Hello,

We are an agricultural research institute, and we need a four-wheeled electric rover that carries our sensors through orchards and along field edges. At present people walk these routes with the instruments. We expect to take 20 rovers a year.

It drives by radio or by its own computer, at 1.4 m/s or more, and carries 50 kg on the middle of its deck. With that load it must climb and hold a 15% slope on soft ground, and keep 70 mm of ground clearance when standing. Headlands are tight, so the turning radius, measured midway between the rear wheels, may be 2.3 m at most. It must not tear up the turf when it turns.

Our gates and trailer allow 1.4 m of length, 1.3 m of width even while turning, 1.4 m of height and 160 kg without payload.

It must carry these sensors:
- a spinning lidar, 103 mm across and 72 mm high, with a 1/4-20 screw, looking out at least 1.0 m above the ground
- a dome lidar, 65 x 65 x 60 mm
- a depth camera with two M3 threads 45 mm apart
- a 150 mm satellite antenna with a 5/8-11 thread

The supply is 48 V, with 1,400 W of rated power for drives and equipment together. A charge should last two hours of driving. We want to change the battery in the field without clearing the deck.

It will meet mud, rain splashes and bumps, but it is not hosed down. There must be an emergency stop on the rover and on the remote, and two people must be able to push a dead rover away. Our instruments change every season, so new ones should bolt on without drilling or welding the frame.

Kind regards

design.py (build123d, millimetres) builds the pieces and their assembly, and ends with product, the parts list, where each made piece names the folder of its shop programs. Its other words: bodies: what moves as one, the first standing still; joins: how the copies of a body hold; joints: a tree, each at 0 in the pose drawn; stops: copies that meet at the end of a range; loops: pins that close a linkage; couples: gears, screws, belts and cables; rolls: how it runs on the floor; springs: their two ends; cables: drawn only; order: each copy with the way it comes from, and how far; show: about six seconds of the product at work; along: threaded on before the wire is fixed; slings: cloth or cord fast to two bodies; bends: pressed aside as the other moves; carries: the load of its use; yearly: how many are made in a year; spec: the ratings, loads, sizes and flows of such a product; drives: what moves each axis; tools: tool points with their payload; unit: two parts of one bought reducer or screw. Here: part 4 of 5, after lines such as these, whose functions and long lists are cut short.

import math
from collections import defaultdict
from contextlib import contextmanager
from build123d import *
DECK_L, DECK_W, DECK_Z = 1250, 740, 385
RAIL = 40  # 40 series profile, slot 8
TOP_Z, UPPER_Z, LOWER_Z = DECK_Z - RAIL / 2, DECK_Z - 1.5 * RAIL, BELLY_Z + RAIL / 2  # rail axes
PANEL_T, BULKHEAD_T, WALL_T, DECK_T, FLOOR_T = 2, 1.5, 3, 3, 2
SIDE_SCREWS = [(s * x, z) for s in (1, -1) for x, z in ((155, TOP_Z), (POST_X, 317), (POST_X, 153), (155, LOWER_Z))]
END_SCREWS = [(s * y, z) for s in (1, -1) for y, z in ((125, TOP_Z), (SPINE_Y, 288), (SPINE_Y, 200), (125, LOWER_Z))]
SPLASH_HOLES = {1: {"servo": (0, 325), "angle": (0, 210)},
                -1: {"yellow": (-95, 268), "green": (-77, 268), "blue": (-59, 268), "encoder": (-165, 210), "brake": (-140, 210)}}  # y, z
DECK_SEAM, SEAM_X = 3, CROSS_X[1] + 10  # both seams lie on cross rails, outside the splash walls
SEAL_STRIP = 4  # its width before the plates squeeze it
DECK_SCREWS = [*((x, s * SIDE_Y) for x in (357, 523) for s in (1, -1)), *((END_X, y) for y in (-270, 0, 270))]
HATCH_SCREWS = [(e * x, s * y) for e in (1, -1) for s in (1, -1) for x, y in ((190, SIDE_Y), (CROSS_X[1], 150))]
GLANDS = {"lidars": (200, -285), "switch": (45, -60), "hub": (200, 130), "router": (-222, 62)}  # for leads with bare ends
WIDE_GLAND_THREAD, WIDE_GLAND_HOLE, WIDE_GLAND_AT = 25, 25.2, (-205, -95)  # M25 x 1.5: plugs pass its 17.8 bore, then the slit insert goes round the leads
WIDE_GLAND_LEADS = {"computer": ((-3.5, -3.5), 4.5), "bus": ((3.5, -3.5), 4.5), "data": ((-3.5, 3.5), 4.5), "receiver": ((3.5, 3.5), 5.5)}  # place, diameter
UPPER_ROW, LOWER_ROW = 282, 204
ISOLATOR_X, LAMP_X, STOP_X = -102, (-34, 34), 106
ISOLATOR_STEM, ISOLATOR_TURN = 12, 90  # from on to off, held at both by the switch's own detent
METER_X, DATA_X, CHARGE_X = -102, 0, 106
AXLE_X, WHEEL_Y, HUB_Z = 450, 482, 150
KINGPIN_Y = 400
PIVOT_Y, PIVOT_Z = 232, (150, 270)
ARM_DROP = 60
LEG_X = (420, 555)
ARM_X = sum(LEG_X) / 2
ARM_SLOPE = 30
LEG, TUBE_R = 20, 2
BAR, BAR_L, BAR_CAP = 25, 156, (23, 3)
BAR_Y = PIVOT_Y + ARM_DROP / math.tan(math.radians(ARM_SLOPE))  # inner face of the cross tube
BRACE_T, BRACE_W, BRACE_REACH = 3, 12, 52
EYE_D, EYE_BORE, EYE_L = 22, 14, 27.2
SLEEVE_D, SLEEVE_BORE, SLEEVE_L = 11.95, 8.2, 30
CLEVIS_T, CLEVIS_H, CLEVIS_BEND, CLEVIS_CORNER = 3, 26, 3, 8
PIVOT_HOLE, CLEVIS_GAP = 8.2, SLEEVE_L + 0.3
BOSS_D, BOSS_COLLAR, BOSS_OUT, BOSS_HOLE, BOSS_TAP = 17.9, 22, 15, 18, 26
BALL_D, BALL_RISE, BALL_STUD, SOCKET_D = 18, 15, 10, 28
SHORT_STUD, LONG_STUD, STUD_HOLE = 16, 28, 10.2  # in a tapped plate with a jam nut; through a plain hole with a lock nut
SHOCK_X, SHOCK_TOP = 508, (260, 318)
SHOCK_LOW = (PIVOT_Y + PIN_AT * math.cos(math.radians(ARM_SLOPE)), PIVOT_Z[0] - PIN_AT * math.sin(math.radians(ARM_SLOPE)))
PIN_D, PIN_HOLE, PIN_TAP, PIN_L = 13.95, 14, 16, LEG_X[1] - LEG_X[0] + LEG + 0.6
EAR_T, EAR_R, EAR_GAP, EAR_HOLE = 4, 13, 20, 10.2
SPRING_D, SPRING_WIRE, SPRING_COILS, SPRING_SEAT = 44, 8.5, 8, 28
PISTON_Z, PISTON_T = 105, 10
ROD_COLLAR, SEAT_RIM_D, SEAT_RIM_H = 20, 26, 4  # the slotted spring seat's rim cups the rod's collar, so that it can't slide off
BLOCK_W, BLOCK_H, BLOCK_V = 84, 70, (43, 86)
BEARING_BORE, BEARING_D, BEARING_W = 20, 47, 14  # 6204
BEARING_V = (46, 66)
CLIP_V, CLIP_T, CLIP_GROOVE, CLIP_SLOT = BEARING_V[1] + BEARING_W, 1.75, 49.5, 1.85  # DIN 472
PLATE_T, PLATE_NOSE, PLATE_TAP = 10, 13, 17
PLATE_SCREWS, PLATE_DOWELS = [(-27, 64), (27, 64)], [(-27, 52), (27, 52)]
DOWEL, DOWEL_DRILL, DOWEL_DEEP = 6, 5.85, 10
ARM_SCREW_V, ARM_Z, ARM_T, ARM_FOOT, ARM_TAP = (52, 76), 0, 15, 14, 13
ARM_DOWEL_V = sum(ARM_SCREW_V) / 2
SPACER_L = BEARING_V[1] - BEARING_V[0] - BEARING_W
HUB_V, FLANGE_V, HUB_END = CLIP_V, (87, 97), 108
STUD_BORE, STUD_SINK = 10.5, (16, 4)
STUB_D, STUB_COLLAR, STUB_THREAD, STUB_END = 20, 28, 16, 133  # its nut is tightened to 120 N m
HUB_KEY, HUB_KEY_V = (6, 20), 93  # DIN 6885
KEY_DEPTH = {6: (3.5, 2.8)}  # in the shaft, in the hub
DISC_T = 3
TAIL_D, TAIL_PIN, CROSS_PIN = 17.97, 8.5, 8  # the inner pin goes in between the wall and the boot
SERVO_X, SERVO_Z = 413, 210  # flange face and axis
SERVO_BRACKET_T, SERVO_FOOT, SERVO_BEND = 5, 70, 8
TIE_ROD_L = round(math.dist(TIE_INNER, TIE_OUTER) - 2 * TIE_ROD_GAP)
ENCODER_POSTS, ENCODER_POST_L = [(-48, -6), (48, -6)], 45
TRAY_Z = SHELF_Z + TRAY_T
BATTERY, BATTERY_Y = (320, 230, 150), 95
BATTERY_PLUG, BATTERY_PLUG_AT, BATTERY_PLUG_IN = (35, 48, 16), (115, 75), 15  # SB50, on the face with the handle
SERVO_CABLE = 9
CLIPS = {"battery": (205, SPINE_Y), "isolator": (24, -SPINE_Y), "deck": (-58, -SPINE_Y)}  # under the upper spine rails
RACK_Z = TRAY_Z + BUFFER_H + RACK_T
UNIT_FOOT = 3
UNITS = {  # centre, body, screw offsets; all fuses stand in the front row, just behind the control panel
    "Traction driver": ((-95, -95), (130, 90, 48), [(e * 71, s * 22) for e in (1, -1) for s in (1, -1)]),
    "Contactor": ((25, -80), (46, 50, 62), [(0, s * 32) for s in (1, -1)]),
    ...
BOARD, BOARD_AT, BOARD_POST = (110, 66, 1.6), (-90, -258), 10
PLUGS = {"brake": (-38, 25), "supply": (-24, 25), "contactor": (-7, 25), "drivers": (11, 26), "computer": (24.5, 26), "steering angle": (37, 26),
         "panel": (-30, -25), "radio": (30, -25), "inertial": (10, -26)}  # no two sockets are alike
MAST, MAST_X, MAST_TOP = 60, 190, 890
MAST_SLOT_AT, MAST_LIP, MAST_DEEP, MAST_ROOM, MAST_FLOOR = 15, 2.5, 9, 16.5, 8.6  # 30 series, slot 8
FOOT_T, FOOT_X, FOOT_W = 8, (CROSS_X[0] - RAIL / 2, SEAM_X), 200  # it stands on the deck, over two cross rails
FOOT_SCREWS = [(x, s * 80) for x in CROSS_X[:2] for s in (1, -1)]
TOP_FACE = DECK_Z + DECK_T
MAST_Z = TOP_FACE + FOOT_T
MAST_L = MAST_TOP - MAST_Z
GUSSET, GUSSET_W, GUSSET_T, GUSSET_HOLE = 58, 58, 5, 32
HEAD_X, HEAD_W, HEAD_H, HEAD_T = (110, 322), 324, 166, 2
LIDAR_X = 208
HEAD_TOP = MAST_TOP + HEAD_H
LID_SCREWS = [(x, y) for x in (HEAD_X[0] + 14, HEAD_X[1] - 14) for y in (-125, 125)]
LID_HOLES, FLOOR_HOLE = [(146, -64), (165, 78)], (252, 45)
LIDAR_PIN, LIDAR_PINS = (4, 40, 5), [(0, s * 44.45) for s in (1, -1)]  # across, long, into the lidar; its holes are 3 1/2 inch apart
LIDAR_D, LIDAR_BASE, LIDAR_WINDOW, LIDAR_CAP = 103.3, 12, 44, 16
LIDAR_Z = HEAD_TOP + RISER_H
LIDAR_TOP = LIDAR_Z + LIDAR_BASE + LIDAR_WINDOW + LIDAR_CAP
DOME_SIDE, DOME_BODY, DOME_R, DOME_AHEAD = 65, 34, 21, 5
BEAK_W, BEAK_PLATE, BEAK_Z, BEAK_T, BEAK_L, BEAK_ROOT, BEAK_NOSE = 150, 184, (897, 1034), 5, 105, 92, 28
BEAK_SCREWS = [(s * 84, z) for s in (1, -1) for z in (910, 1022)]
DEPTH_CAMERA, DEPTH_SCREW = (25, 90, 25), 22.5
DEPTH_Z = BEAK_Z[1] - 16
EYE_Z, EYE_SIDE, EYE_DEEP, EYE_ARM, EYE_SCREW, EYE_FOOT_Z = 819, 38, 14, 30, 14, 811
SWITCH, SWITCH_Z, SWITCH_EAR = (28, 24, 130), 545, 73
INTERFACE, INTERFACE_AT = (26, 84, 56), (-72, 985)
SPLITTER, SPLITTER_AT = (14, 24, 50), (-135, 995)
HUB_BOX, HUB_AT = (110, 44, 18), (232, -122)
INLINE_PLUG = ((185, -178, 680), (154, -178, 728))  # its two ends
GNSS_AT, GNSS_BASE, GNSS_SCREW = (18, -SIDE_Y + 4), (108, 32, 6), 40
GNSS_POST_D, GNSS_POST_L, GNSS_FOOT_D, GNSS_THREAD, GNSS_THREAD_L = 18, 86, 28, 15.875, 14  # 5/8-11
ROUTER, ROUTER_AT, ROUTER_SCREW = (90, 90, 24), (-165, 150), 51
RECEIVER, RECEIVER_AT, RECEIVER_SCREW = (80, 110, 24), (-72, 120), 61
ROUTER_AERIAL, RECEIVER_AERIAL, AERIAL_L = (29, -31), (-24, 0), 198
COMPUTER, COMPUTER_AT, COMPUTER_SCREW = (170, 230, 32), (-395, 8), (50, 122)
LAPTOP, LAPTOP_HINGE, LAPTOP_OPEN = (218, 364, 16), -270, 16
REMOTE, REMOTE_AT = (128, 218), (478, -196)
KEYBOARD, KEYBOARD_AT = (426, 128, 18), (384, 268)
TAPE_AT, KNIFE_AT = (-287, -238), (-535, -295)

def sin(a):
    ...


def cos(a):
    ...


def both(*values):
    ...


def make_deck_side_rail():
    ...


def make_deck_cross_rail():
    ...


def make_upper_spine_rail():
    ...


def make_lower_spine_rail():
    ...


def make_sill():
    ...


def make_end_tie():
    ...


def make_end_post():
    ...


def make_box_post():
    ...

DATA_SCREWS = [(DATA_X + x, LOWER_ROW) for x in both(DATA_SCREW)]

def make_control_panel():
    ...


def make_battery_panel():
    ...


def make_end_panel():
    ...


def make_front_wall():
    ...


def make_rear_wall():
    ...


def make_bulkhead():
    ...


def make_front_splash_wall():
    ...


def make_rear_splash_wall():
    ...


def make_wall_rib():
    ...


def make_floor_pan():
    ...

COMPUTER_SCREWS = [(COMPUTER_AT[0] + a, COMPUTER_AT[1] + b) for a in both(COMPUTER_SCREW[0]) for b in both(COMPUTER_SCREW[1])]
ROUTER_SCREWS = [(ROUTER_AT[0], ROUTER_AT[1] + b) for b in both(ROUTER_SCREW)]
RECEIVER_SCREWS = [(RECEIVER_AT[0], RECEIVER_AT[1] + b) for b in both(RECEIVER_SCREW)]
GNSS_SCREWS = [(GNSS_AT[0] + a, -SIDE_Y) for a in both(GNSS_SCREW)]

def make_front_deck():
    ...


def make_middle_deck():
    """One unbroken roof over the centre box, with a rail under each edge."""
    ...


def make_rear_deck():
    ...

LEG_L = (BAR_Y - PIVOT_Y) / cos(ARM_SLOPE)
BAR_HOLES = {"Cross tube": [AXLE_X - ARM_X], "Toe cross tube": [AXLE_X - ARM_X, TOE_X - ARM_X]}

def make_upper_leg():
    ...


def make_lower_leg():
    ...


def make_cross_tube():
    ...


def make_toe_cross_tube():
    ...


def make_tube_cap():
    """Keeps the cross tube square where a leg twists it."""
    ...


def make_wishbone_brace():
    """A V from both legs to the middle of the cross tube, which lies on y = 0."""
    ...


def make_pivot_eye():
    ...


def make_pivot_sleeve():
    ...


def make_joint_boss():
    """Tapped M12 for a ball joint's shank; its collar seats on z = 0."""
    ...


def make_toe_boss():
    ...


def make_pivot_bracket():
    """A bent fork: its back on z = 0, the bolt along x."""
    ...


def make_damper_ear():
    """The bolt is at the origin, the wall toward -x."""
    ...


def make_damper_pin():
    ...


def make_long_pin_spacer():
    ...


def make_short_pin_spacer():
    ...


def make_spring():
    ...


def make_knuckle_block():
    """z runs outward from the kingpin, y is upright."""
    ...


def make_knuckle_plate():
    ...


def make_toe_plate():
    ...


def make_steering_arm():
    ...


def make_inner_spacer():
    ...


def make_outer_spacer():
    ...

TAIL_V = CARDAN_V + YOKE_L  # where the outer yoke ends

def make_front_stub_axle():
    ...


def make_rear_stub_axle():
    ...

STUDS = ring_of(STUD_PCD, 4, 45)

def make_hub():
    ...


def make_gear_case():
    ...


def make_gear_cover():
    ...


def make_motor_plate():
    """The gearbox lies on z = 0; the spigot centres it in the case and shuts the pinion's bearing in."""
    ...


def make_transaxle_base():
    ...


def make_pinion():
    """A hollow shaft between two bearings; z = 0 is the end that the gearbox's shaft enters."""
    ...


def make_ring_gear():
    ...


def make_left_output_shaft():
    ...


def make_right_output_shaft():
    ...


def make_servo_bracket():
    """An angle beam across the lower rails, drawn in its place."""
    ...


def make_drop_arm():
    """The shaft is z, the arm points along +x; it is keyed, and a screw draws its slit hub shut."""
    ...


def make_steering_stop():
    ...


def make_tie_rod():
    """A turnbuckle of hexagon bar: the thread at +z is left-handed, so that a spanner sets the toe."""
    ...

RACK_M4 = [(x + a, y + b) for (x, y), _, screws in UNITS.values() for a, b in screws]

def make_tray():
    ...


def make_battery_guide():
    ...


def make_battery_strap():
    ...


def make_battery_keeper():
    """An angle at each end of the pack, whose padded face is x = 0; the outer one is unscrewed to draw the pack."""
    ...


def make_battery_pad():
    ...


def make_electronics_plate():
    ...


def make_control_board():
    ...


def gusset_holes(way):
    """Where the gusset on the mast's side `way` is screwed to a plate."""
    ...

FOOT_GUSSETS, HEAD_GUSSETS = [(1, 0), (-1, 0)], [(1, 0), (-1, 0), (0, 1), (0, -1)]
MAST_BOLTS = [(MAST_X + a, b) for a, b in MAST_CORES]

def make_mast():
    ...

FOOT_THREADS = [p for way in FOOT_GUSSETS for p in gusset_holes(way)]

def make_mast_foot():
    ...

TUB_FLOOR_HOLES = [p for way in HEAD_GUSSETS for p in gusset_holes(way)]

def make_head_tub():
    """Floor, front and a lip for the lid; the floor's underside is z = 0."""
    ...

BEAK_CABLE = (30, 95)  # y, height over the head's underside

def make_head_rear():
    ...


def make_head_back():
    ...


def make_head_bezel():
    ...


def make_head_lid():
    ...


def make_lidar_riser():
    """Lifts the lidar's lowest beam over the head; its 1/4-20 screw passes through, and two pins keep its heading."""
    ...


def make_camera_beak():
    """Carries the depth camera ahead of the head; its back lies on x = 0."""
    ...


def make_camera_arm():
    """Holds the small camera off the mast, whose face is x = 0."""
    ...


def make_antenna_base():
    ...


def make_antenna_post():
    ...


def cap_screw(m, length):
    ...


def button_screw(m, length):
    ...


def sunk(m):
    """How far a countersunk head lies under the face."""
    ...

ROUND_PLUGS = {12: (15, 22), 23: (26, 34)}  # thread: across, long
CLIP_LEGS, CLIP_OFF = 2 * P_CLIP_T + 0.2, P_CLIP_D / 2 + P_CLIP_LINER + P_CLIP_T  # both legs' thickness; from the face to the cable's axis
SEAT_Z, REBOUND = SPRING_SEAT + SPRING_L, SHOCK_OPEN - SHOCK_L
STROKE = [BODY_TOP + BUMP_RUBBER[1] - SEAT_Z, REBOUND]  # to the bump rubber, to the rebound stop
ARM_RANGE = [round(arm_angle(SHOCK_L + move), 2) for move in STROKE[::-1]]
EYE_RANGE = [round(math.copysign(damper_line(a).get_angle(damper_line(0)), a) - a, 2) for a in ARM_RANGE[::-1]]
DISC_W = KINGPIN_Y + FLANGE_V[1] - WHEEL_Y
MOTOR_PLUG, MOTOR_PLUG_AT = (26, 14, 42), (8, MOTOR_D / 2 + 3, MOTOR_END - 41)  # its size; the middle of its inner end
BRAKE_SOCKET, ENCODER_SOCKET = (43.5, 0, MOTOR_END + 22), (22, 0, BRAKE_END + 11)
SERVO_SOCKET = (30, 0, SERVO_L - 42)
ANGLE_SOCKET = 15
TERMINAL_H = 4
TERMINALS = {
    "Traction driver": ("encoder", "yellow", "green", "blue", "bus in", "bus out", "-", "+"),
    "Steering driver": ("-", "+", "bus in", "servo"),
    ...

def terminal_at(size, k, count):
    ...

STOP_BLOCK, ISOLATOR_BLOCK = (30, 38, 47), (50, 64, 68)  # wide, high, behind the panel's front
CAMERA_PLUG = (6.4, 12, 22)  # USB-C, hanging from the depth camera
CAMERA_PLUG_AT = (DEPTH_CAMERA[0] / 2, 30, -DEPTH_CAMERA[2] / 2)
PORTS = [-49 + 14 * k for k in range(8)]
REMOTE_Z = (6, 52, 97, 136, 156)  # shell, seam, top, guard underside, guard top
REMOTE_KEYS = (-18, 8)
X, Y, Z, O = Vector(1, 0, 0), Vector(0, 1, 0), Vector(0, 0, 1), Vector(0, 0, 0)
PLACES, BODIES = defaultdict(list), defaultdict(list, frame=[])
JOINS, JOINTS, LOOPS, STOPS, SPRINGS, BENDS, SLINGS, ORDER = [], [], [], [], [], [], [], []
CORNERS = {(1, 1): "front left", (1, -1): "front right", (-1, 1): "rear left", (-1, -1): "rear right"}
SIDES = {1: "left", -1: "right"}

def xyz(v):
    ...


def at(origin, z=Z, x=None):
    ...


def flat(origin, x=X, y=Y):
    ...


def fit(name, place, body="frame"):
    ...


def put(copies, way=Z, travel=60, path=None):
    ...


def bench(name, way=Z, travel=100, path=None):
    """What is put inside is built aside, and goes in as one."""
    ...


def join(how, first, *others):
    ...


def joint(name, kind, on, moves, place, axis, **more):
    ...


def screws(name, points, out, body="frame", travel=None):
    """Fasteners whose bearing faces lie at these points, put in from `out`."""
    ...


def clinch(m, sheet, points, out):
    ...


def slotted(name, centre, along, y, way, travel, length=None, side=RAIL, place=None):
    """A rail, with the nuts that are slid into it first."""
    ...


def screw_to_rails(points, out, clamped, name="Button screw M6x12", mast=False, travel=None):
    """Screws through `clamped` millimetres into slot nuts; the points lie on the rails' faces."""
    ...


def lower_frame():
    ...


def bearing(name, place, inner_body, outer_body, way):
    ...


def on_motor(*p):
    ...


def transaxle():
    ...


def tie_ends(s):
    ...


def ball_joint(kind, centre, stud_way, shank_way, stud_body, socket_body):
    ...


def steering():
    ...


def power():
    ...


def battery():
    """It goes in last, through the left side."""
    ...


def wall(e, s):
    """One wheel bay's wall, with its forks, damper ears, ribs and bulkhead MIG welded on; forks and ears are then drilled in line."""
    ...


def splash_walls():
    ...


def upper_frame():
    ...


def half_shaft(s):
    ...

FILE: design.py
def wishbone(e, s, upper):
    """TIG welded in a jig, reamed, bushed, given its ball joints and knuckle plate, and bolted into its forks."""
    out, body = Y * s, f"{CORNERS[e, s]} {'upper' if upper else 'lower'} arm"
    carrier, inward = f"{CORNERS[e, s]} knuckle", -Z if upper else Z
    z, along = PIVOT_Z[upper], Y * s * cos(ARM_SLOPE) - Z * sin(ARM_SLOPE)
    normal, low = Y * s * sin(ARM_SLOPE) + Z * cos(ARM_SLOPE), z - ARM_DROP
    pivots = [Vector(e * x, s * PIVOT_Y, z) for x in LEG_X]
    kind = "Toe cross tube" if e < 0 and not upper else "Cross tube"
    with bench(body, path=[out * 200] if upper else [out * 30, Z * -90]):
        middle = Vector(e * ARM_X, s * (BAR_Y + BAR / 2), low)
        bar = put(fit(kind, at(middle, out, X * e), body))
        seats = [Vector(e * (ARM_X + x), s * (BAR_Y + BAR), low) for x in BAR_HOLES[kind]]
        for seat, boss in zip(seats, ("Joint boss", "Toe boss")):
            join("weld", bar, *screws(boss, [seat], out, body, 35))
        for way in (X, -X):
            join("weld", bar, *screws("Tube cap", [middle + way * (BAR_L + BAR_CAP[1]) / 2], way, body))
        legs = put([fit("Upper leg" if upper else "Lower leg", at(p, normal, along), body) for p in pivots], -along, 30)
        eyes = put([fit("Pivot eye", at(p - X * EYE_L / 2, X), body) for p in pivots], -along, 30)
        for leg, eye in zip(legs, eyes):
            join("weld", leg, bar, eye)
        if upper:
            top = LEG / 2 - TUBE_R
            origin = sum(pivots, O) / 2 + along * (LEG_L - top * math.tan(math.radians(ARM_SLOPE))) + normal * (top - BRACE_T / 2)
            join("weld", put(fit("Wishbone brace", flat(origin, X, along), body), Z, 60), bar, *legs)
        for way in (X, -X):
            for eye, bush in zip(eyes, screws("Pivot bush", [p + way * EYE_L / 2 for p in pivots], way, body)):
                join("press", eye, bush)
        put([fit("Pivot sleeve", at(p - X * SLEEVE_L / 2, X)) for p in pivots], X, 36)
        balls = [Vector(seat.X, s * KINGPIN_Y, low) for seat in seats]
        for seat, ball, end in zip(seats, balls, ("Ball", "Toe end")):
            with bench(f"{body} {end.lower()} joint", out, 70):
                put(ball_joint(end, ball, inward, -out, carrier, body))
                put(fit("Jam nut M12", at(seat + out * BOSS_OUT, out), body), -out, 65)
            if end == "Toe end":
                screws("Jam nut M12", [seat - out * BAR], -out, body, 20)
        put(fit("Toe plate" if len(balls) > 1 else "Knuckle plate", flat(balls[0] + inward * (BALL_RISE + PLATE_T / 2), X * e, out), carrier), inward, 35)
        for ball, locking in zip(balls, ("Jam nut M10", "Lock nut M10")):
            screws(locking, [ball + inward * (BALL_RISE + PLATE_T)], inward, carrier, 25)
    for p, way in zip(pivots, (X * -e, X * e)):
        screws("Hex bolt M8x50", [p + way * (CLEVIS_GAP / 2 + CLEVIS_T)], way)
        screws("Lock nut M8", [p - way * (CLEVIS_GAP / 2 + CLEVIS_T)], -way)
    return body, pivots[0]


def damper(e, s):
    name = CORNERS[e, s]
    low, top = (Vector(e * SHOCK_X, s * y, z) for y, z in (SHOCK_LOW, SHOCK_TOP))
    up = (top - low).normalized()
    place, grip = at(low, up), EAR_GAP / 2 + EAR_T
    with bench(f"{name} coil-over", -up, 260):
        body, rod, rubber = put([fit("Damper body", place, f"{name} damper"), *(fit(kind, place, f"{name} damper rod") for kind in ("Damper rod", "Bump rubber"))])
        spring = put(fit("Spring", at(low + up * SPRING_SEAT, up), f"{name} damper"), up, 200)
        put(fit("Spring seat", place, f"{name} damper rod"), path=[up * -(SEAT_RIM_H + 0.5), X * -40])  # with the spring held down in a compressor
    screws("Hex bolt M10x45", [top + X * e * grip], X * e, travel=47)
    screws("Lock nut M10", [top - X * e * grip], X * -e, travel=19)
    arm, middle = f"{name} lower arm", low + X * e * (ARM_X - SHOCK_X)
    put([fit(kind, at(low + way * EAR_GAP / 2, way), arm) for kind, way in (("Long pin spacer", X * -e), ("Short pin spacer", X * e))], -Z, 50)
    put(fit("Damper pin", at(middle, X), arm), X * e, PIN_L + 10)
    for way in (X, -X):
        screws("Wide washer", [middle + way * PIN_L / 2], way, arm)
        screws("Cap screw M6x16", [middle + way * (PIN_L / 2 + 1.6)], way, arm)
    joint(f"{name} damper eye", "hinge", f"{name} lower arm", f"{name} damper", low, X * s, range=EYE_RANGE)
    joint(f"{name} damper stroke", "slide", f"{name} damper", f"{name} damper rod", low + up * PISTON_Z, up, range=[round(v, 2) for v in STROKE])
    LOOPS.append({"between": [f"{name} damper rod", "frame"], "at": xyz(top), "axis": xyz(X)})
    SPRINGS.append({"copy": spring, "from": [f"{name} damper", xyz(low + up * SPRING_SEAT)], "to": [f"{name} damper rod", xyz(low + up * SEAT_Z)]})
    STOPS.extend({"joint": f"{name} suspension", "at": angle, "between": [body, other]} for angle, other in zip(ARM_RANGE, (rod, rubber)))

def knuckle(e, s):
    name, out = CORNERS[e, s], Y * s
    body, wheel, pin_at = f"{name} knuckle", f"{name} wheel", Vector(e * AXLE_X, s * KINGPIN_Y, HUB_Z)
    axle = at(pin_at, out)
    with bench(f"{name} hub", out, 70):
        block = put(fit("Knuckle block", at(pin_at, out, X * -s), body))
        first = bearing("Wheel bearing", axle * Pos(0, 0, BEARING_V[0]), wheel, body, out)
        put([fit(kind, axle * Pos(0, 0, BEARING_V[0] + BEARING_W), owner) for kind, owner in (("Inner spacer", wheel), ("Outer spacer", body))], out, 40)
        second = bearing("Wheel bearing", axle * Pos(0, 0, BEARING_V[1]), wheel, body, out)
        join("snap", block, put(fit("Circlip", axle * Pos(0, 0, CLIP_V), body), out, 20))
        stub = put(fit("Front stub axle" if e > 0 else "Rear stub axle", axle, wheel), -out, 100)
        join("press", block, first[1], second[1])
        join("press", stub, first[0], second[0])
        put(fit("Key 6x20", axle * Pos(STUB_D / 2 - KEY_DEPTH[6][0], 0, HUB_KEY_V), wheel), path=[X * 5, out * 60])
        with bench(f"{name} hub with studs", out, 60):
            hub = put(fit("Hub", axle, wheel))
            join("press", hub, *screws("Wheel stud", [pin_at + X * a + Z * b + out * (FLANGE_V[0] + STUD_SINK[1]) for a, b in STUDS], -out, wheel, 30))
        screws("Washer M16", [pin_at + out * HUB_END], out, wheel, 30)
        screws("Lock nut M16", [pin_at + out * (HUB_END + 3)], out, wheel, 30)
    for way in (Z, -Z):
        join("press", block, *screws("Dowel 6x20", [pin_at + X * u + out * v + way * (BLOCK_H / 2 - DOWEL_DEEP + 0.5) for u, v in PLATE_DOWELS], way, body))
        screws("Cap screw M8x25", [pin_at + X * u + out * v + way * (BLOCK_H / 2 + PLATE_T) for u, v in PLATE_SCREWS], way, body)
    if e < 0:
        cross_pin = put(fit("Cross pin", at(pin_at + out * (TAIL_V - TAIL_PIN) - X * 15, X), wheel), X, 50)
        join("press", cross_pin, stub, next(c for c in BODIES[wheel] if c.startswith("Cardan yoke")))
    joint(wheel, "hinge", body, wheel, pin_at + out * (BEARING_V[1] - SPACER_L / 2), Y)
    LOOPS.append({"between": [f"{name} upper arm", body], "type": "ball", "at": xyz(pin_at + Z * ARM_DROP), "axis": xyz(Z)})


def tie_rod(s):
    inner, outer, along = tie_ends(s)
    body, name, middle = f"{SIDES[s]} tie rod", f"front {SIDES[s]} knuckle", (inner + outer) / 2
    put(fit("Jam nut M12", at(middle - along * TIE_ROD_L / 2, -along), body), along, 400)
    gaiter = f"Tie rod gaiter-{list(SIDES).index(s) + 1}"
    join("tie", gaiter, put(fit("Tie rod", at(middle, along), body), along, 400))
    SLINGS.append([gaiter, "frame", body])
    with bench(f"{body} end", along, 100):
        put(ball_joint("Left-hand end", outer, -Z, -along, name, body))
        put(fit("Left-hand nut M12", at(middle + along * TIE_ROD_L / 2, along), body), -along, 35)
    pin_at = Vector(AXLE_X, s * KINGPIN_Y, HUB_Z + ARM_Z)
    put(fit("Steering arm", flat(pin_at, X, Y * s), name), path=[Z * -(LONG_STUD + 1), X * -50])
    screws("Lock nut M10", [outer - Z * (BALL_RISE + ARM_T)], -Z, name)
    block = next(c for c in BODIES[name] if c.startswith("Knuckle block"))
    join("press", block, *screws("Dowel 6x20", [pin_at - X * (BLOCK_W / 2 - DOWEL_DEEP + 0.5) + Y * s * ARM_DOWEL_V], -X, name))
    screws("Hex bolt M8x25", [pin_at - X * (BLOCK_W / 2 + ARM_FOOT) + Y * s * v for v in ARM_SCREW_V], -X, name)
    joint(body, "ball", "drop arm", body, inner, along)
    LOOPS.append({"between": [body, name], "type": "ball", "at": xyz(outer), "axis": xyz(Z)})


def corner(e, s):
    name = CORNERS[e, s]
    if e < 0:
        half_shaft(s)
    lower, pivot = wishbone(e, s, 0)
    joint(f"{name} suspension", "hinge", "frame", lower, pivot, X * s, range=ARM_RANGE)
    damper(e, s)
    upper, pivot = wishbone(e, s, 1)
    joint(f"{name} upper pivot", "hinge", "frame", upper, pivot, X * s, range=ARM_RANGE)
    ball = (e * AXLE_X, s * KINGPIN_Y, HUB_Z - ARM_DROP)
    if e > 0:
        joint(f"{name} kingpin", "ball", lower, f"{name} knuckle", ball, Z)
    else:
        joint(f"{name} upright", "hinge", lower, f"{name} knuckle", ball, X * -s, range=ARM_RANGE)  # two ball joints in line
    knuckle(e, s)
    if e > 0:
        tie_rod(s)


def control(x, z, behind=0):
    return at((x, -DECK_W / 2 - PANEL_T + behind, z), -Y)


def panels():
    with bench("control panel", -Y, 90):
        panel = put(fit("Control panel", flat(Y * -(DECK_W + PANEL_T) / 2, X, Z)))
        for x, names in ((STOP_X, ("Stop button body", "Stop button head")), (ISOLATOR_X, ("Isolator", "Isolator knob")), *((x, ("Signal lamp",)) for x in LAMP_X)):
            put([fit(name, control(x, UPPER_ROW), "isolator knob" if name == "Isolator knob" else "frame") for name in names], -Y, 50)
            put(fit("Panel nut M22", control(x, UPPER_ROW, PANEL_T + 5)), Y, 50)
        put(fit("Stop contacts", control(STOP_X, UPPER_ROW)), Y, 20)
        joint("isolator", "hinge", "frame", "isolator knob", control(ISOLATOR_X, UPPER_ROW, -3.5).position, -Y, range=[0, ISOLATOR_TURN], holds_by=["Isolator knob-1", "Isolator-1"])
        put(fit("Isolator contacts", control(ISOLATOR_X, UPPER_ROW)), Y, 20)
        meter, glass = put([fit(name, control(METER_X, LOWER_ROW)) for name in ("Voltmeter", "Voltmeter window")], -Y, 30)
        join("snap", panel, meter)
        join("glue", meter, glass)
        put(fit("Data socket", control(DATA_X, LOWER_ROW)), -Y, 40)
        screws("Button screw M4x10", [control(x, z, -2).position for x, z in DATA_SCREWS], -Y)
        screws("Nut M4", [control(x, z, PANEL_T).position for x, z in DATA_SCREWS], Y)
        put([fit(name, control(CHARGE_X, LOWER_ROW)) for name in ("Charging socket", "Socket cap")], -Y, 40)
        put(fit("Panel nut M30", control(CHARGE_X, LOWER_ROW, PANEL_T + 5)), Y, 40)
    put(fit("Battery panel", flat(Y * (DECK_W + PANEL_T) / 2, X, Z)), Y, 30)
    for k in (1, -1):
        screw_to_rails([(x, k * DECK_W / 2, z) for x, z in SIDE_SCREWS], Y * k, PANEL_T)
        put(fit("End panel", flat(X * k * (DECK_L + PANEL_T) / 2, Y, Z)), X * k, 30)
        screw_to_rails([(k * DECK_L / 2, y, z) for y, z in END_SCREWS], X * k, PANEL_T)


def deck():
    level = flat(Z * (DECK_Z + DECK_T / 2))
    with bench("middle deck", Z, 40):
        sheet = put(fit("Middle deck", level))
        clinch(4, sheet, [(x, y, DECK_Z) for x, y in ROUTER_SCREWS + RECEIVER_SCREWS], -Z)
        for body, locknut, places in (("Cable gland", "Gland nut", GLANDS.values()), ("Wide gland", "Wide gland nut", [WIDE_GLAND_AT])):
            put([fit(body, at((x, y, DECK_Z), -Z, Y)) for x, y in places], -Z, 16)
            screws(locknut, [(x, y, TOP_FACE) for x, y in places], Z)
    for e in (1, -1):
        join("glue", sheet, put(fit("Deck seal", at((e * (SEAM_X + SEAL_STRIP / 2), 0, DECK_Z))), X * e, 20))
    put(fit("Front deck", level), path=[X * 2, Z * 30])
    with bench("rear deck", path=[X * -2, Z * 30]):
        clinch(4, put(fit("Rear deck", level)), [(x, y, DECK_Z) for x, y in COMPUTER_SCREWS], -Z)
    screw_to_rails([(x, y, DECK_Z) for x, y in DECK_SCREWS + [(-x, y) for x, y in DECK_SCREWS] + HATCH_SCREWS], Z, DECK_T, "Button screw M6x14")
    put([fit("Computer", at((*COMPUTER_AT, TOP_FACE))), fit("Router", at((*ROUTER_AT, TOP_FACE))), fit("Radio receiver", at((*RECEIVER_AT, TOP_FACE)))], Z, 50)
    screws("Cap screw M4x10", [(x, y, TOP_FACE + UNIT_FOOT) for x, y in COMPUTER_SCREWS + ROUTER_SCREWS + RECEIVER_SCREWS], Z)
    screws("Rod antenna", [Vector(*box, TOP_FACE + size[2]) + Vector(*aerial) for box, size, aerial in ((ROUTER_AT, ROUTER, ROUTER_AERIAL), (RECEIVER_AT, RECEIVER, RECEIVER_AERIAL))], Z)
    foot = Vector(*GNSS_AT, TOP_FACE)
    with bench("antenna post", Z, 30):
        put(fit("Antenna base", flat(foot + Z * GNSS_BASE[2] / 2)))
        screws("Antenna post", [foot + Z * GNSS_BASE[2]], Z)
        screws("Countersunk screw M6x20", [foot + Z * sunk(6)], -Z)
    screw_to_rails([(x, y, DECK_Z) for x, y in GNSS_SCREWS], Z, DECK_T + GNSS_BASE[2], "Button screw M6x20")
    put([fit(name, at(foot + Z * (GNSS_BASE[2] + GNSS_POST_L))) for name in ("Satellite antenna", "Antenna bumper")], Z, 30)


def gussets(ways, z, up):
    for a, b in ways:
        out = Vector(a, b, 0)
        root = Vector(MAST_X, 0, z) + out * MAST / 2
        put(fit("Mast gusset", at(root, up, out)), out + up, 40)
        screw_to_rails([root + up * GUSSET_HOLE + up.cross(out) * k for k in both(MAST_SLOT_AT)], out, GUSSET_T, mast=True)


def mast():
    with bench("mast", Z, 40):
        put(fit("Mast foot", flat(Z * (TOP_FACE + FOOT_T / 2))))
        slotted("Mast", (MAST_X, 0, MAST_Z + MAST_L / 2), Z, Y, Z, 30, MAST_L, MAST, at((MAST_X, 0, MAST_Z)))
        screws("Countersunk screw M8x30", [(x, y, TOP_FACE + sunk(8)) for x, y in MAST_BOLTS], -Z)
        gussets(FOOT_GUSSETS, MAST_Z, Z)
        screws("Button screw M6x12", [(x, y, MAST_Z + GUSSET_T) for x, y in FOOT_THREADS], Z)
    screw_to_rails([(x, y, DECK_Z) for x, y in FOOT_SCREWS], Z, DECK_T + FOOT_T, "Button screw M6x20")
    gussets(HEAD_GUSSETS, MAST_TOP, -Z)
    floor, front = Z * MAST_TOP, HEAD_X[1]
    with bench("head", Z, 30):  # TIG welded and ground flush
        tub = put(fit("Head tub", at(floor)))
        rear = put(fit("Head rear", at(floor)), -X, 30)
        join("weld", tub, rear)
        for name, s in (("Head back", 1), ("Head bezel", -1)):
            join("weld", put(fit(name, flat(floor + Y * s * (HEAD_W - HEAD_T) / 2, X, Z)), Y * s, 20), tub, rear)
        clinch(6, tub, [(x, y, MAST_TOP + HEAD_T) for x, y in TUB_FLOOR_HOLES], Z)
        for sheet, lip in ((rear, LID_SCREWS[:2]), (tub, LID_SCREWS[2:])):
            clinch(4, sheet, [(x, y, HEAD_TOP - 2 * HEAD_T) for x, y in lip], -Z)
        clinch(4, tub, [(front - HEAD_T, y, z) for y, z in BEAK_SCREWS], -X)
        join("snap", tub, *screws("Small grommet", [(*FLOOR_HOLE, MAST_TOP + HEAD_T / 2)], -Z), *screws("Small grommet", [(front - HEAD_T / 2, BEAK_CABLE[0], MAST_TOP + BEAK_CABLE[1])], X))
        join("glue", rear, put(fit("Lidar interface", at((HEAD_X[0] + HEAD_T, *INTERFACE_AT), X)), path=[X * 30, Z * 130]))  # these three and the dome lidar sit on mounting tape
        join("glue", rear, put(fit("Cable splitter", at((HEAD_X[0] + HEAD_T, *SPLITTER_AT), X)), path=[X * 30, Z * 130]))
        join("glue", tub, put(fit("Sensor hub", at((*HUB_AT, MAST_TOP + HEAD_T))), Z, 190))
    for way in HEAD_GUSSETS:
        screws("Button screw M6x12", [(x, y, MAST_TOP - GUSSET_T) for x, y in gusset_holes(way)], -Z, travel=60)
    lidar = at((LIDAR_X, 0, LIDAR_Z))
    with bench("lid", Z, 30):
        lid = put(fit("Head lid", flat(Z * (HEAD_TOP - HEAD_T / 2))))
        join("snap", lid, *screws("Small grommet", [(x, y, HEAD_TOP - HEAD_T / 2) for x, y in LID_HOLES], Z))
        riser, = screws("Lidar riser", [(LIDAR_X, 0, HEAD_TOP)], Z)
        join("press", riser, *screws("Lidar pin", [(LIDAR_X + a, b, LIDAR_Z + LIDAR_PIN[2] - LIDAR_PIN[1]) for a, b in LIDAR_PINS], Z, travel=45))
        put([fit("Lidar", lidar), fit("Lidar window", lidar), fit("Lidar scanner", lidar, "scanner")], Z, 20)
        screws("Wide washer", [(LIDAR_X, 0, HEAD_TOP - HEAD_T)], -Z)
        screws("Lidar screw", [(LIDAR_X, 0, HEAD_TOP - HEAD_T - 1.6)], -Z, travel=48)
        join("glue", "Lidar-1", put([fit(name, at((LIDAR_X + DOME_AHEAD, 0, LIDAR_TOP))) for name in ("Dome lidar", "Lidar dome")], Z, 20)[0])
    screws("Button screw M4x10", [(x, y, HEAD_TOP) for x, y in LID_SCREWS], Z)
    joint("lidar scan", "hinge", "frame", "scanner", lidar.position + Z * (LIDAR_BASE + LIDAR_WINDOW / 2), Z)
    with bench("depth camera", X, 30):
        put(fit("Camera beak", at(X * front)))
        camera = put(fit("Depth camera", at((front + BEAK_L, 0, DEPTH_Z))), X, 20)
        join("press", camera, put(fit("Camera plug", at((front + BEAK_L, 0, DEPTH_Z))), -Z, 20))
        screws("Cap screw M3x8", [(front + BEAK_L - BEAK_T, y, DEPTH_Z) for y in both(DEPTH_SCREW)], -X)
    screws("Button screw M4x10", [(front + BEAK_T, y, z) for y, z in BEAK_SCREWS], X)
    face = MAST_X + MAST / 2
    put(fit("Camera arm", at(X * face)), path=[X * 8 - Z * 8, X * 40])
    screw_to_rails([(face, y, EYE_FOOT_Z) for y in both(MAST_SLOT_AT)], X, 5, mast=True, travel=50)
    put(fit("Mast camera", at((face + EYE_ARM, 0, EYE_Z))), X, 60)
    screws("Tapping screw 2.9x19", [(face + EYE_ARM + EYE_DEEP - 1, 0, EYE_Z + z) for z in both(EYE_SCREW)], X)
    back = Vector(MAST_X + MAST_SLOT_AT, -MAST / 2, SWITCH_Z)
    put(fit("Network switch", at(back)), -Y, 30)
    screw_to_rails([back + Z * z for z in both(SWITCH_EAR)], -Y, 3, "Button screw M6x10", mast=True)
    low, high = map(Vector, INLINE_PLUG)
    put([fit(name, at(low, high - low, Y)) for name in ("Plug terminal", "Plug barrel")], -Y, 60)


def wheels():
    for (e, s), name in CORNERS.items():
        centre, body = Vector(e * AXLE_X, s * WHEEL_Y, HUB_Z), f"{name} wheel"
        put([fit("Rim", at(centre, Y * s), body), fit("Tyre", at(centre, Y), body)], Y * s, 120)
        screws("Lock nut M10", [centre + X * a + Z * b + Y * s * (DISC_W + DISC_T) for a, b in STUDS], Y * s, body, 50)


def loose_things():
    join("rests", put(fit("Laptop", at((LAPTOP_HINGE, 0, TOP_FACE + COMPUTER[2]))), Z, 30), "Computer-1")
    join("rests", put(fit("Keyboard", at((*KEYBOARD_AT, TOP_FACE))), Z, 30), "Front deck-1", "Middle deck-1")
    join("rests", put(fit("Tape roll", at((*TAPE_AT, TOP_FACE))), Z, 30), "Middle deck-1")
    join("rests", put(fit("Knife", at((*KNIFE_AT, TOP_FACE), Z, X + Y)), Z, 30), "Rear deck-1")
    base = Vector(*REMOTE_AT, TOP_FACE)
    desk = base + Z * (REMOTE_Z[2] + 3)
    parts = [fit(name, at(base)) for name in ("Remote base", "Remote shell", "Remote top")]
    parts += [fit("Remote key", at(base + Vector(x, s * (REMOTE[1] / 2 - 4), REMOTE_Z[1] + 17), Y * s)) for s in SIDES for x in REMOTE_KEYS]
    parts += [fit("Remote stop", at(desk + Vector(42, -66, 0))), fit("Remote dial", at(desk + Vector(-16, -90, 0)))]
    join("rests", put(parts, Z, 30)[0], "Front deck-1")


lower_frame()
transaxle()
steering()
power()
for place in CORNERS:
    wall(*place)
splash_walls()
upper_frame()
for place in CORNERS:
    corner(*place)
battery()
panels()
deck()
mast()
wheels()
loose_things()


# ================================================================ cables
BEND = 4  # diameters
POWER, CORE, THIN, MULTICORE, PATCH = 5, 3, 2, 4.5, 5.5  # singles of 6, 1.5 and up to 0.75 mm2; multicore; Ethernet or USB
CABLES = []


def laid(d, *corners):
    """Straight runs with round bends."""
    corners = [Vector(p) for p in corners]
    runs = [(b - a).normalized() for a, b in zip(corners, corners[1:])]
    way = [(corners[0], runs[0])]
    for p, u, v in zip(corners[1:], runs, runs[1:]):
        cut = BEND * d * math.tan(math.radians(u.get_angle(v)) / 2)
        way += [(p - u * cut, u), (p + v * cut, v)]
    return way + [(corners[-1], runs[-1])]


def hung(*points):
    """A free curve through points; (point, direction) where it leaves a plug or passes a hole."""
    places = [Vector(p[0] if isinstance(p, tuple) and len(p) == 2 else p) for p in points]
    return [(places[k], Vector(p[1]).normalized() if isinstance(p, tuple) and len(p) == 2 else
             ((places[k] - places[k - 1]).normalized() + (places[k + 1] - places[k]).normalized()).normalized()) for k, p in enumerate(points)]


def cable(d, colour, way):
    CABLES.append({"d": d, "finish": f"{colour} plastic", "through": [["frame", xyz(p), xyz(u)] for p, u in way]})


def terminal(name, key):
    (x, y), size, _ = UNITS[name]
    a, b = terminal_at(size, TERMINALS[name].index(key), len(TERMINALS[name]))
    return Vector(x + a, y + b, RACK_Z + size[2] + TERMINAL_H)


def plug(name, aside=0):
    return Vector(*BOARD_AT, RACK_Z + BOARD_POST + BOARD[2]) + Vector(*PLUGS[name], 0) + X * aside


def over(p, level):
    return Vector(p.X, p.Y, level)


def jumper(d, colour, a, b, level, *by):
    """Up from one terminal, across by way of some points, and down to the other."""
    cable(d, colour, laid(d, a, over(a, level), *((x, y, level) for x, y in by), over(b, level), b))


def service_loop(d, colour, x, z, behind, b, level, x0, x1, y):
    """From a control, through a bight that lets its panel come 200 mm out for the fuses."""
    a = control(x, z, behind).position
    cable(d, colour, laid(d, a, a + Y * 5 * d, (x0, y, level), (x1, y, level), over(b, level), b))


def gland(name):
    """Just above its mouth."""
    if name in GLANDS:
        return Vector(*GLANDS[name], DECK_Z + 10)
    return Vector(*WIDE_GLAND_AT, DECK_Z + 10) + Vector(*WIDE_GLAND_LEADS[name][0])


def through_deck(d, colour, above, name, level, *below):
    """A free curve into a gland, down to a level, and straight runs from there."""
    hole = gland(name)
    cable(d, colour, hung(*above, (hole, -Z)) + laid(d, hole, over(hole, level), *below)[1:])


def down_to(end, level, *by):
    return [*((x, y, level) for x, y in by), over(end, level), end]


def outlet(name, level, *by):
    return down_to(terminal("Outlet block", name), level, *by)


def clipped(name, aside, *ys):
    """Corners of a run through this clip."""
    return [(CLIPS[name][0] + aside, y, UPPER_Z - RAIL / 2 - CLIP_OFF) for y in ys]


def battery_wiring():
    back = Vector(BATTERY_PLUG_AT[0], BATTERY_Y + BATTERY[1] / 2 - BATTERY_PLUG_IN + BATTERY_PLUG[1], TRAY_Z + BATTERY_PLUG_AT[1])
    to_fuse = [*clipped("isolator", POWER / 2, -153, -217), *down_to(terminal("Fuse block", "battery"), 230)]
    for colour, s, onward in (("red", -1, to_fuse), ("black", 1, down_to(terminal("Minus bar", "battery"), 215))):
        a, turn = back - X * 8 * s, back.Y + 40 + 6 * s
        cable(POWER, colour, laid(POWER, a, (a.X, turn, a.Z), *clipped("battery", s * POWER / 2, turn, -10), *onward))
    a = control(ISOLATOR_X + 12, UPPER_ROW + 14, ISOLATOR_BLOCK[2]).position
    cable(POWER, "red", laid(POWER, a, (a.X, -113, a.Z), *clipped("isolator", -POWER / 2, -113, -217), *down_to(terminal("Fuse block", "main out"), 239)))
    service_loop(POWER, "red", ISOLATOR_X - 12, UPPER_ROW + 4, ISOLATOR_BLOCK[2], terminal("Contactor", "in"), 260, -148, 111, -206)
    jumper(POWER, "red", terminal("Contactor", "in"), terminal("Fuse block", "blade feed"), 254)
    service_loop(CORE, "red", CHARGE_X - 7, LOWER_ROW + 4, 30, terminal("Charge diode", "in"), 202, 21, 55, -204)
    service_loop(CORE, "black", CHARGE_X + 7, LOWER_ROW + 4, 30, terminal("Minus bar", "charger"), 266, 187, 123, -166)
    jumper(CORE, "red", terminal("Charge diode", "out"), terminal("Fuse block", "charge"), 214)
    service_loop(THIN, "red", METER_X + 8, LOWER_ROW, 20, terminal("Fuse block", "voltmeter"), 259, -83, -24, -226)
    service_loop(THIN, "black", METER_X - 8, LOWER_ROW, 20, terminal("Converter 24 V", "in -"), 228, -75, -125, -121)
    switched = terminal("Contactor", "out")
    jumper(POWER, "red", switched, terminal("Traction driver", "+"), 254)
    jumper(POWER, "black", terminal("Minus bar", "traction"), terminal("Traction driver", "-"), 246)
    jumper(POWER, "red", switched, terminal("Steering driver", "+"), 263, (80, -116))
    jumper(POWER, "black", terminal("Minus bar", "steering"), terminal("Steering driver", "-"), 226)
    jumper(CORE, "orange", terminal("Fuse block", "precharge"), terminal("Precharge relay", "in"), 227, (27, -224))
    jumper(CORE, "orange", terminal("Precharge relay", "out"), terminal("Precharge resistor", "in"), 210, (118, -142))
    jumper(POWER, "orange", terminal("Precharge resistor", "out"), switched, 254, (56, -92))
    for pole, colour, feed, ways in (("+", "red", terminal("Fuse block", "converters"), ([], [(-51, -206)], [(-150, -203)])),
                                     ("-", "black", terminal("Minus bar", "converters"), ([(51, -187)], [(-27, -186)], [(-118, -188)]))):
        ends = [feed, *(terminal(f"Converter {volts} V", f"in {pole}") for volts in (5, 12, 24))]
        for a, b, by in zip(ends, ends[1:], ways):
            jumper(CORE, colour, a, b, 214, *by)
        for volts, level in ((12, 222 if pole == "+" else 224), (5, 214)):
            jumper(CORE, colour, terminal(f"Converter {volts} V", f"out {pole}"), terminal("Outlet block", f"{volts} V {pole}"), level)


def drive_wiring():
    def level_with(e, name, x):
        """On the axis of its grommet."""
        return Vector(x, *SPLASH_HOLES[e][name])

    for colour, turn in (("yellow", -275), ("green", -275), ("blue", -260)):
        start = on_motor(MOTOR_PLUG_AT[0] + MOTOR_PLUG[0], 0, 0).X
        cable(POWER, colour, laid(POWER, level_with(-1, colour, start), level_with(-1, colour, turn), *down_to(terminal("Traction driver", colour), 242)))
    plug_l = ROUND_PLUGS[12][1] + 1
    for name, colour, socket, onward in (("encoder", "grey", ENCODER_SOCKET, down_to(terminal("Traction driver", "encoder"), 238, (-182, -143))),
                                         ("brake", "black", BRAKE_SOCKET, down_to(plug("brake"), 200, (-205, -186)))):
        cable(MULTICORE, colour, laid(MULTICORE, on_motor(*socket) + X * plug_l, level_with(-1, name, -272), *onward))
    a = Vector(SERVO_X + SERVO_SOCKET[2], 0, SERVO_Z + SERVO_SOCKET[0] + ROUND_PLUGS[23][1] + 1)
    cable(SERVO_CABLE, "orange", laid(SERVO_CABLE, a, level_with(1, "servo", a.X), level_with(1, "servo", 261), *down_to(terminal("Steering driver", "servo"), 245)))
    a = Vector(SERVO_X - SERVO_BRACKET_T - ENCODER_POST_L - ANGLE_SOCKET - plug_l, 0, SERVO_Z)
    cable(MULTICORE, "grey", laid(MULTICORE, a, level_with(1, "angle", 269), *down_to(plug("steering angle"), 217, (190, -100))))
    jumper(MULTICORE, "violet", plug("drivers"), terminal("Traction driver", "bus in"), 238)
    jumper(MULTICORE, "violet", terminal("Traction driver", "bus out"), terminal("Steering driver", "bus in"), 238, (-7, -112))


def control_wiring():
    for pole, colour, aside in (("+", "red", -2), ("-", "black", 2)):
        jumper(THIN, colour, terminal("Converter 24 V", f"out {pole}"), plug("supply", aside), 210)
    jumper(MULTICORE, "black", terminal("Contactor", "coil and mirror contact"), plug("contactor", -1.5), 252, (-35, -122))
    jumper(CORE, "black", terminal("Precharge relay", "coil"), plug("contactor", 3), 210, (33, -149))
    jumper(CORE, "violet", terminal("Inertial unit", "bus in"), plug("inertial"), 204)
    service_loop(MULTICORE, "yellow", STOP_X, UPPER_ROW, STOP_BLOCK[2], plug("panel", -4.5), 265, -6, -67, -201)
    service_loop(CORE, "white", LAMP_X[0], UPPER_ROW, 42, plug("panel"), 232, -62, -107, -204)
    service_loop(CORE, "white", LAMP_X[1], UPPER_ROW, 42, plug("panel", 3), 229, -7, -81, -212)
    service_loop(THIN, "white", CHARGE_X, LOWER_ROW - 7, 30, plug("panel", 6), 219, 79, 70, -217)


def deck_wiring():
    """The computer's sockets face the front."""
    face, z, on_deck = COMPUTER_AT[0] + COMPUTER[0] / 2, TOP_FACE + 16, TOP_FACE + 3.5

    def into_gland(name, way):
        way = Vector(way).normalized()
        return gland(name) - way * 22 + Z * 22, way

    socket, rear = control(DATA_X, LOWER_ROW, 28).position, Vector(ROUTER_AT[0] - 30, ROUTER_AT[1] - ROUTER[1] / 2, TOP_FACE + 16)
    through_deck(MULTICORE, "black", [((face, -88, z), X), into_gland("computer", X)], "computer", 326, *outlet("computer", 215, (107, -202)))
    through_deck(MULTICORE, "violet", [((face, -98, z), X), (-252, -124, 410), (-220, -140, 414), into_gland("bus", Y)], "bus", 332, *clipped("deck", -2.75, -150, -209), *down_to(plug("computer"), 205))
    through_deck(MULTICORE, "black", [((face, -72, z), X), into_gland("data", (1, -0.4, 0))], "data", 300, (35, -101, 300), socket + Y * 5 * MULTICORE, socket)
    through_deck(MULTICORE, "black", [(rear, -Y), (gland("router") + Vector(14, 14, 19), (-1, -1, 0))], "router", 334, *outlet("router", 273, (24, -136)))
    lead = Vector(RECEIVER_AT[0] - RECEIVER[0] / 2, RECEIVER_AT[1] - 42, rear.Z)
    through_deck(PATCH, "black", [(lead, -X), (-152, 50, 420), (-176, -10, 424), into_gland("receiver", (-0.4, -1, 0))], "receiver", 332, *clipped("deck", 2.25, -146, -209), *down_to(plug("radio"), 205))
    cable(PATCH, "black", hung((rear + X * 20, -Y), (-178, 20, 400), (-240, -5, on_deck), ((face, -5, z), -X)))
    antenna = Vector(*GNSS_AT, TOP_FACE + GNSS_BASE[2] + GNSS_POST_L) + Vector(-12, 14, 0)
    cable(4, "black", hung((antenna, -Z), (4, -346, 425), ((-20, -298, on_deck), (-0.5, 1, 0)), (-70, -200, on_deck), (-115, -40, 397), (rear + X * 55, Y)))
    laptop = Vector(LAPTOP_HINGE - 150, -LAPTOP[1] / 2, TOP_FACE + COMPUTER[2] + 8)
    cable(4, "black", hung((laptop, -Y), (-424, -222, 446), (-470, -250, 484), (-525, -262, 470), (-536, -250, 420), ((-490, -200, on_deck), (1, 0.8, 0)),
                           (-440, -165, on_deck + 4), ((COMPUTER_AT[0] - 20, COMPUTER_AT[1] - COMPUTER[1] / 2, z), Y)))
    return face, z, on_deck


def mast_wiring(face, z, on_deck):
    inside, box_z = HEAD_X[0] + HEAD_T + INTERFACE[0], INTERFACE_AT[1] - INTERFACE[2] / 2
    hub_top = MAST_TOP + HEAD_T + HUB_BOX[2]
    splitter = Vector(HEAD_X[0] + HEAD_T + SPLITTER[0], *SPLITTER_AT)  # the middle of its face

    def port(k):
        return Vector(MAST_X + MAST_SLOT_AT - 3, 8 - MAST / 2 - SWITCH[1], SWITCH_Z + PORTS[k])

    through_deck(7, "black", [((inside - 12, -60, box_z), -Z), (144, -98, 918), ((174, -162, 909), (0.4, -1, -0.2)), (182, -198, 842), (187, -200, 748), (205, -200, 654), (210, -205, 570),
                              (208, -238, 472)], "lidars", 231, *outlet("lidars", 231))
    lid_hole, (low, high) = Vector(*LID_HOLES[1], HEAD_TOP), map(Vector, INLINE_PLUG)
    cable(POWER, "black", hung(((LIDAR_X - 26, 44, LIDAR_Z + 6), (-0.5, 0.87, 0)), (lid_hole + Z * 4, -Z), (lid_hole - Z * 6, -Z), (150, 50, 995), ((inside - 12, INTERFACE_AT[0] + INTERFACE[1] / 2, INTERFACE_AT[1]), -Y)))
    cable(POWER, "black", hung(((inside, -50, box_z + 14), X), (200, -62, 962), (242, -116, 928), ((256, -164, 912), (0.2, -1, -0.7)),
                               (268, -180, 827), (270, -178, 747), (250, -178, 679), (216, -178, 650), (low, high - low)))
    cable(2.5, "white", hung((high, high - low), (152, -178, 780), (158, -178, 872), ((152, -162, 907), (-0.3, 1, 0.6)), (splitter - Vector(SPLITTER[0] / 2, 0, SPLITTER[2] / 2), Z)))
    lid_hole = Vector(*LID_HOLES[0], HEAD_TOP)
    cable(6, "black", hung(((LIDAR_X + DOME_AHEAD - DOME_SIDE / 2 - 36, -12, LIDAR_TOP + 9), -X), (118, -22, 1146), (134, -54, 1100), (lid_hole + Z * 4, -Z), (lid_hole - Z * 6, -Z),
                           (168, -82, 1014), (164, -120, 1008), (splitter + Z * 12, -X)))
    beak_hole = Vector(HEAD_X[1], BEAK_CABLE[0], MAST_TOP + BEAK_CABLE[1])
    camera_plug = Vector(HEAD_X[1] + BEAK_L, 0, DEPTH_Z - CAMERA_PLUG[2]) + Vector(CAMERA_PLUG_AT)
    cable(4, "black", hung((camera_plug, -Z), (430, 30, 955), (402, 30, 938), (368, 30, 960), (beak_hole + X * 8, -X), (beak_hole - X * 6, -X),
                           (280, -40, 965), ((HUB_AT[0] + 42, HUB_AT[1], hub_top), -Z)))
    cable(PATCH, "white", hung(((inside, -100, box_z + 12), X), (205, -112, 950), ((238, -164, 912), (0.1, -1, -1.1)), (232, -160, 850), (210, -100, 790), (210, -100, 712), (212, -102, 636), (178, -100, 575),
                               (160, -88, 530), (162, -88, 484), (182, -122, 472), (199, -118, 500), (port(1), Y)))
    cable(PATCH, "white", hung((splitter - Z * 12, X), (190, -140, 968), (220, -166, 932), (222, -180, 890), (214, -140, 820), (196, -84, 720), (190, -74, 650), (217, -84, 627), (234, -112, 676), (252, -100, 716),
                               (258, -62, 712), (233, -46, 668), (222, -84, 648), (252, -112, 668), (291, -110, 659), (279, -112, 620), (232, -114, 604), (port(7), Y)))
    eye = Vector(MAST_X + MAST / 2 + EYE_ARM + 6, -8, EYE_Z - EYE_SIDE / 2)
    cable(PATCH, "white", hung((eye, -Z), (248, -42, 750), (243, -56, 632), (240, -60, 540), (232, -80, 486), (214, -116, 492), (204, -100, 523), (port(2), Y)))
    cable(PATCH, "white", hung((port(0), -Y), (192, -82, 470), (150, -84, 428), (96, -92, 400), (30, -104, on_deck), (-120, -66, 404), (-240, -44, on_deck), ((face, -40, z), -X)))
    through_deck(4, "black", [(port(4), -Y), (176, -86, 568), (146, -96, 547), (164, -120, 480), (140, -118, 420), (78, -76, 422)], "switch", 326, *outlet("switch", 215, (152, -228)))
    router = Vector(ROUTER_AT[0] + 25, ROUTER_AT[1] + ROUTER[1] / 2, z)
    cable(4, "black", hung((port(6), -Y), (176, -84, 590), (146, -50, 610), (144, 10, 636), (184, 46, 646), (216, 48, 622), (252, 74, 535), (272, 96, 450), ((250, 150, on_deck), (-0.6, 1, 0)),
                           ((150, 184, on_deck), -X), (-20, 215, on_deck), (-105, 240, 397), (router, -Y)))
    for s in (1, -1):  # the hub's supply and its uplink, twisted together
        floor_hole = Vector(FLOOR_HOLE[0] + 2.2 * s, FLOOR_HOLE[1], MAST_TOP)
        twist = [(x + 6 * s * cos(90 * k), FLOOR_HOLE[1] + 6 * s * sin(90 * k), level) for k, (x, level) in enumerate(((268, 835), (262, 775), (254, 715), (248, 655), (242, 595), (238, 535), (232, 480)))]
        way = [((HUB_AT[0] + 25 + 8 * s, HUB_AT[1] + HUB_BOX[1] / 2, hub_top - 8), Y), (floor_hole.X + s, -10, 920), (floor_hole + Z * 5, -Z), (floor_hole - Z * 3, -Z), *twist]
        if s > 0:
            through_deck(4, "black", way, "hub", 334, *outlet("hub", 259, (169, -228)))
        else:
            cable(4, "black", hung(*way, (205, 72, 425), (140, 110, 398), ((50, 90, on_deck), (-1, -0.5, 0)), ((-60, 36, on_deck), -X), (-160, 36, 412), ((face, 30, z), -X)))


battery_wiring()
drive_wiring()
control_wiring()
mast_wiring(*deck_wiring())


def copies(name, piece):
    return [place * piece for place in PLACES[name]]


if __name__ == "__main__":
    assembly = Compound(children=[
        *copies("Deck side rail", make_deck_side_rail()),  # Deck side rail
        *copies("Deck cross rail", make_deck_cross_rail()),  # Deck cross rail
        *copies("Upper spine rail", make_upper_spine_rail()),  # Upper spine rail
        *copies("Lower spine rail", make_lower_spine_rail()),  # Lower spine rail
        *copies("Sill", make_sill()),  # Sill
        *copies("End tie", make_end_tie()),  # End tie
        *copies("End post", make_end_post()),  # End post
        *copies("Box post", make_box_post()),  # Box post
        *copies("Control panel", make_control_panel()),  # Control panel
        *copies("Battery panel", make_battery_panel()),  # Battery panel
        *copies("End panel", make_end_panel()),  # End panel
        *copies("Front wall", make_front_wall()),  # Front wall
        *copies("Rear wall", make_rear_wall()),  # Rear wall
        *copies("Wall rib", make_wall_rib()),  # Wall rib
        *copies("Bulkhead", make_bulkhead()),  # Bulkhead
        *copies("Front splash wall", make_front_splash_wall()),  # Front splash wall
        *copies("Rear splash wall", make_rear_splash_wall()),  # Rear splash wall

        *copies("Floor pan", make_floor_pan()),  # Floor pan
        *copies("Front deck", make_front_deck()),  # Front deck
        *copies("Middle deck", make_middle_deck()),  # Middle deck
        *copies("Rear deck", make_rear_deck()),  # Rear deck
        *copies("Upper leg", make_upper_leg()),  # Upper leg
        *copies("Lower leg", make_lower_leg()),  # Lower leg
        *copies("Cross tube", make_cross_tube()),  # Cross tube
        *copies("Toe cross tube", make_toe_cross_tube()),  # Toe cross tube
        *copies("Tube cap", make_tube_cap()),  # Tube cap
        *copies("Wishbone brace", make_wishbone_brace()),  # Wishbone brace
        *copies("Pivot eye", make_pivot_eye()),  # Pivot eye
        *copies("Pivot sleeve", make_pivot_sleeve()),  # Pivot sleeve
        *copies("Joint boss", make_joint_boss()),  # Joint boss
        *copies("Toe boss", make_toe_boss()),  # Toe boss
        *copies("Pivot bracket", make_pivot_bracket()),  # Pivot bracket
        *copies("Damper ear", make_damper_ear()),  # Damper ear
        *copies("Damper pin", make_damper_pin()),  # Damper pin
        *copies("Long pin spacer", make_long_pin_spacer()),  # Long pin spacer
        *copies("Short pin spacer", make_short_pin_spacer()),  # Short pin spacer
        *copies("Spring", make_spring()),  # Spring
        *copies("Knuckle block", make_knuckle_block()),  # Knuckle block
        *copies("Knuckle plate", make_knuckle_plate()),  # Knuckle plate
        *copies("Toe plate", make_toe_plate()),  # Toe plate
        *copies("Steering arm", make_steering_arm()),  # Steering arm
        *copies("Inner spacer", make_inner_spacer()),  # Inner spacer
        *copies("Outer spacer", make_outer_spacer()),  # Outer spacer
        *copies("Front stub axle", make_front_stub_axle()),  # Front stub axle
        *copies("Rear stub axle", make_rear_stub_axle()),  # Rear stub axle
        *copies("Hub", make_hub()),  # Hub
        *copies("Gear case", make_gear_case()),  # Gear case
        *copies("Gear cover", make_gear_cover()),  # Gear cover
        *copies("Motor plate", make_motor_plate()),  # Motor plate
        *copies("Transaxle base", make_transaxle_base()),  # Transaxle base
        *copies("Pinion", make_pinion()),  # Pinion
        *copies("Ring gear", make_ring_gear()),  # Ring gear
        *copies("Left output shaft", make_left_output_shaft()),  # Left output shaft
        *copies("Right output shaft", make_right_output_shaft()),  # Right output shaft
        *copies("Servo bracket", make_servo_bracket()),  # Servo bracket
        *copies("Drop arm", make_drop_arm()),  # Drop arm
        *copies("Steering stop", make_steering_stop()),  # Steering stop
        *copies("Tie rod", make_tie_rod()),  # Tie rod
        *copies("Tray", make_tray()),  # Tray
        *copies("Battery guide", make_battery_guide()),  # Battery guide
        *copies("Battery strap", make_battery_strap()),  # Battery strap
        *copies("Battery keeper", make_battery_keeper()),  # Battery keeper
        *copies("Battery pad", make_battery_pad()),  # Battery pad
        *copies("Electronics plate", make_electronics_plate()),  # Electronics plate
        *copies("Control board", make_control_board()),  # Control board
        *copies("Mast", make_mast()),  # Mast
        *copies("Mast foot", make_mast_foot()),  # Mast foot
        *copies("Head tub", make_head_tub()),  # Head tub
        *copies("Head rear", make_head_rear()),  # Head rear
        *copies("Head back", make_head_back()),  # Head back
        *copies("Head bezel", make_head_bezel()),  # Head bezel
        *copies("Head lid", make_head_lid()),  # Head lid
        *copies("Lidar riser", make_lidar_riser()),  # Lidar riser
        *copies("Camera beak", make_camera_beak()),  # Camera beak
        *copies("Camera arm", make_camera_arm()),  # Camera arm
        *copies("Antenna base", make_antenna_base()),  # Antenna base
        *copies("Antenna post", make_antenna_post()),  # Antenna post
        *copies("Cap screw M3x6", cap_screw(3, 6)),  # Cap screw M3x6
        *copies("Cap screw M3x8", cap_screw(3, 8)),  # Cap screw M3x8
        *copies("Cap screw M4x8", cap_screw(4, 8)),  # Cap screw M4x8
        *copies("Cap screw M4x10", cap_screw(4, 10)),  # Cap screw M4x10
        *copies("Cap screw M6x16", cap_screw(6, 16)),  # Cap screw M6x16
        *copies("Cap screw M6x20", cap_screw(6, 20)),  # Cap screw M6x20
        *copies("Cap screw M6x30", cap_screw(6, 30)),  # Cap screw M6x30
        *copies("Cap screw M6x65", cap_screw(6, 65)),  # Cap screw M6x65
        *copies("Cap screw M8x16", cap_screw(8, 16)),  # Cap screw M8x16
        *copies("Cap screw M8x25", cap_screw(8, 25)),  # Cap screw M8x25
        *copies("Cap screw M8x40", cap_screw(8, 40)),  # Cap screw M8x40
        *copies("Cap screw M8x50", cap_screw(8, 50)),  # Cap screw M8x50
        *copies("Cap screw M8x90", cap_screw(8, 90)),  # Cap screw M8x90
        *copies("Button screw M4x10", button_screw(4, 10)),  # Button screw M4x10
        *copies("Button screw M6x10", button_screw(6, 10)),  # Button screw M6x10
        *copies("Button screw M6x12", button_screw(6, 12)),  # Button screw M6x12
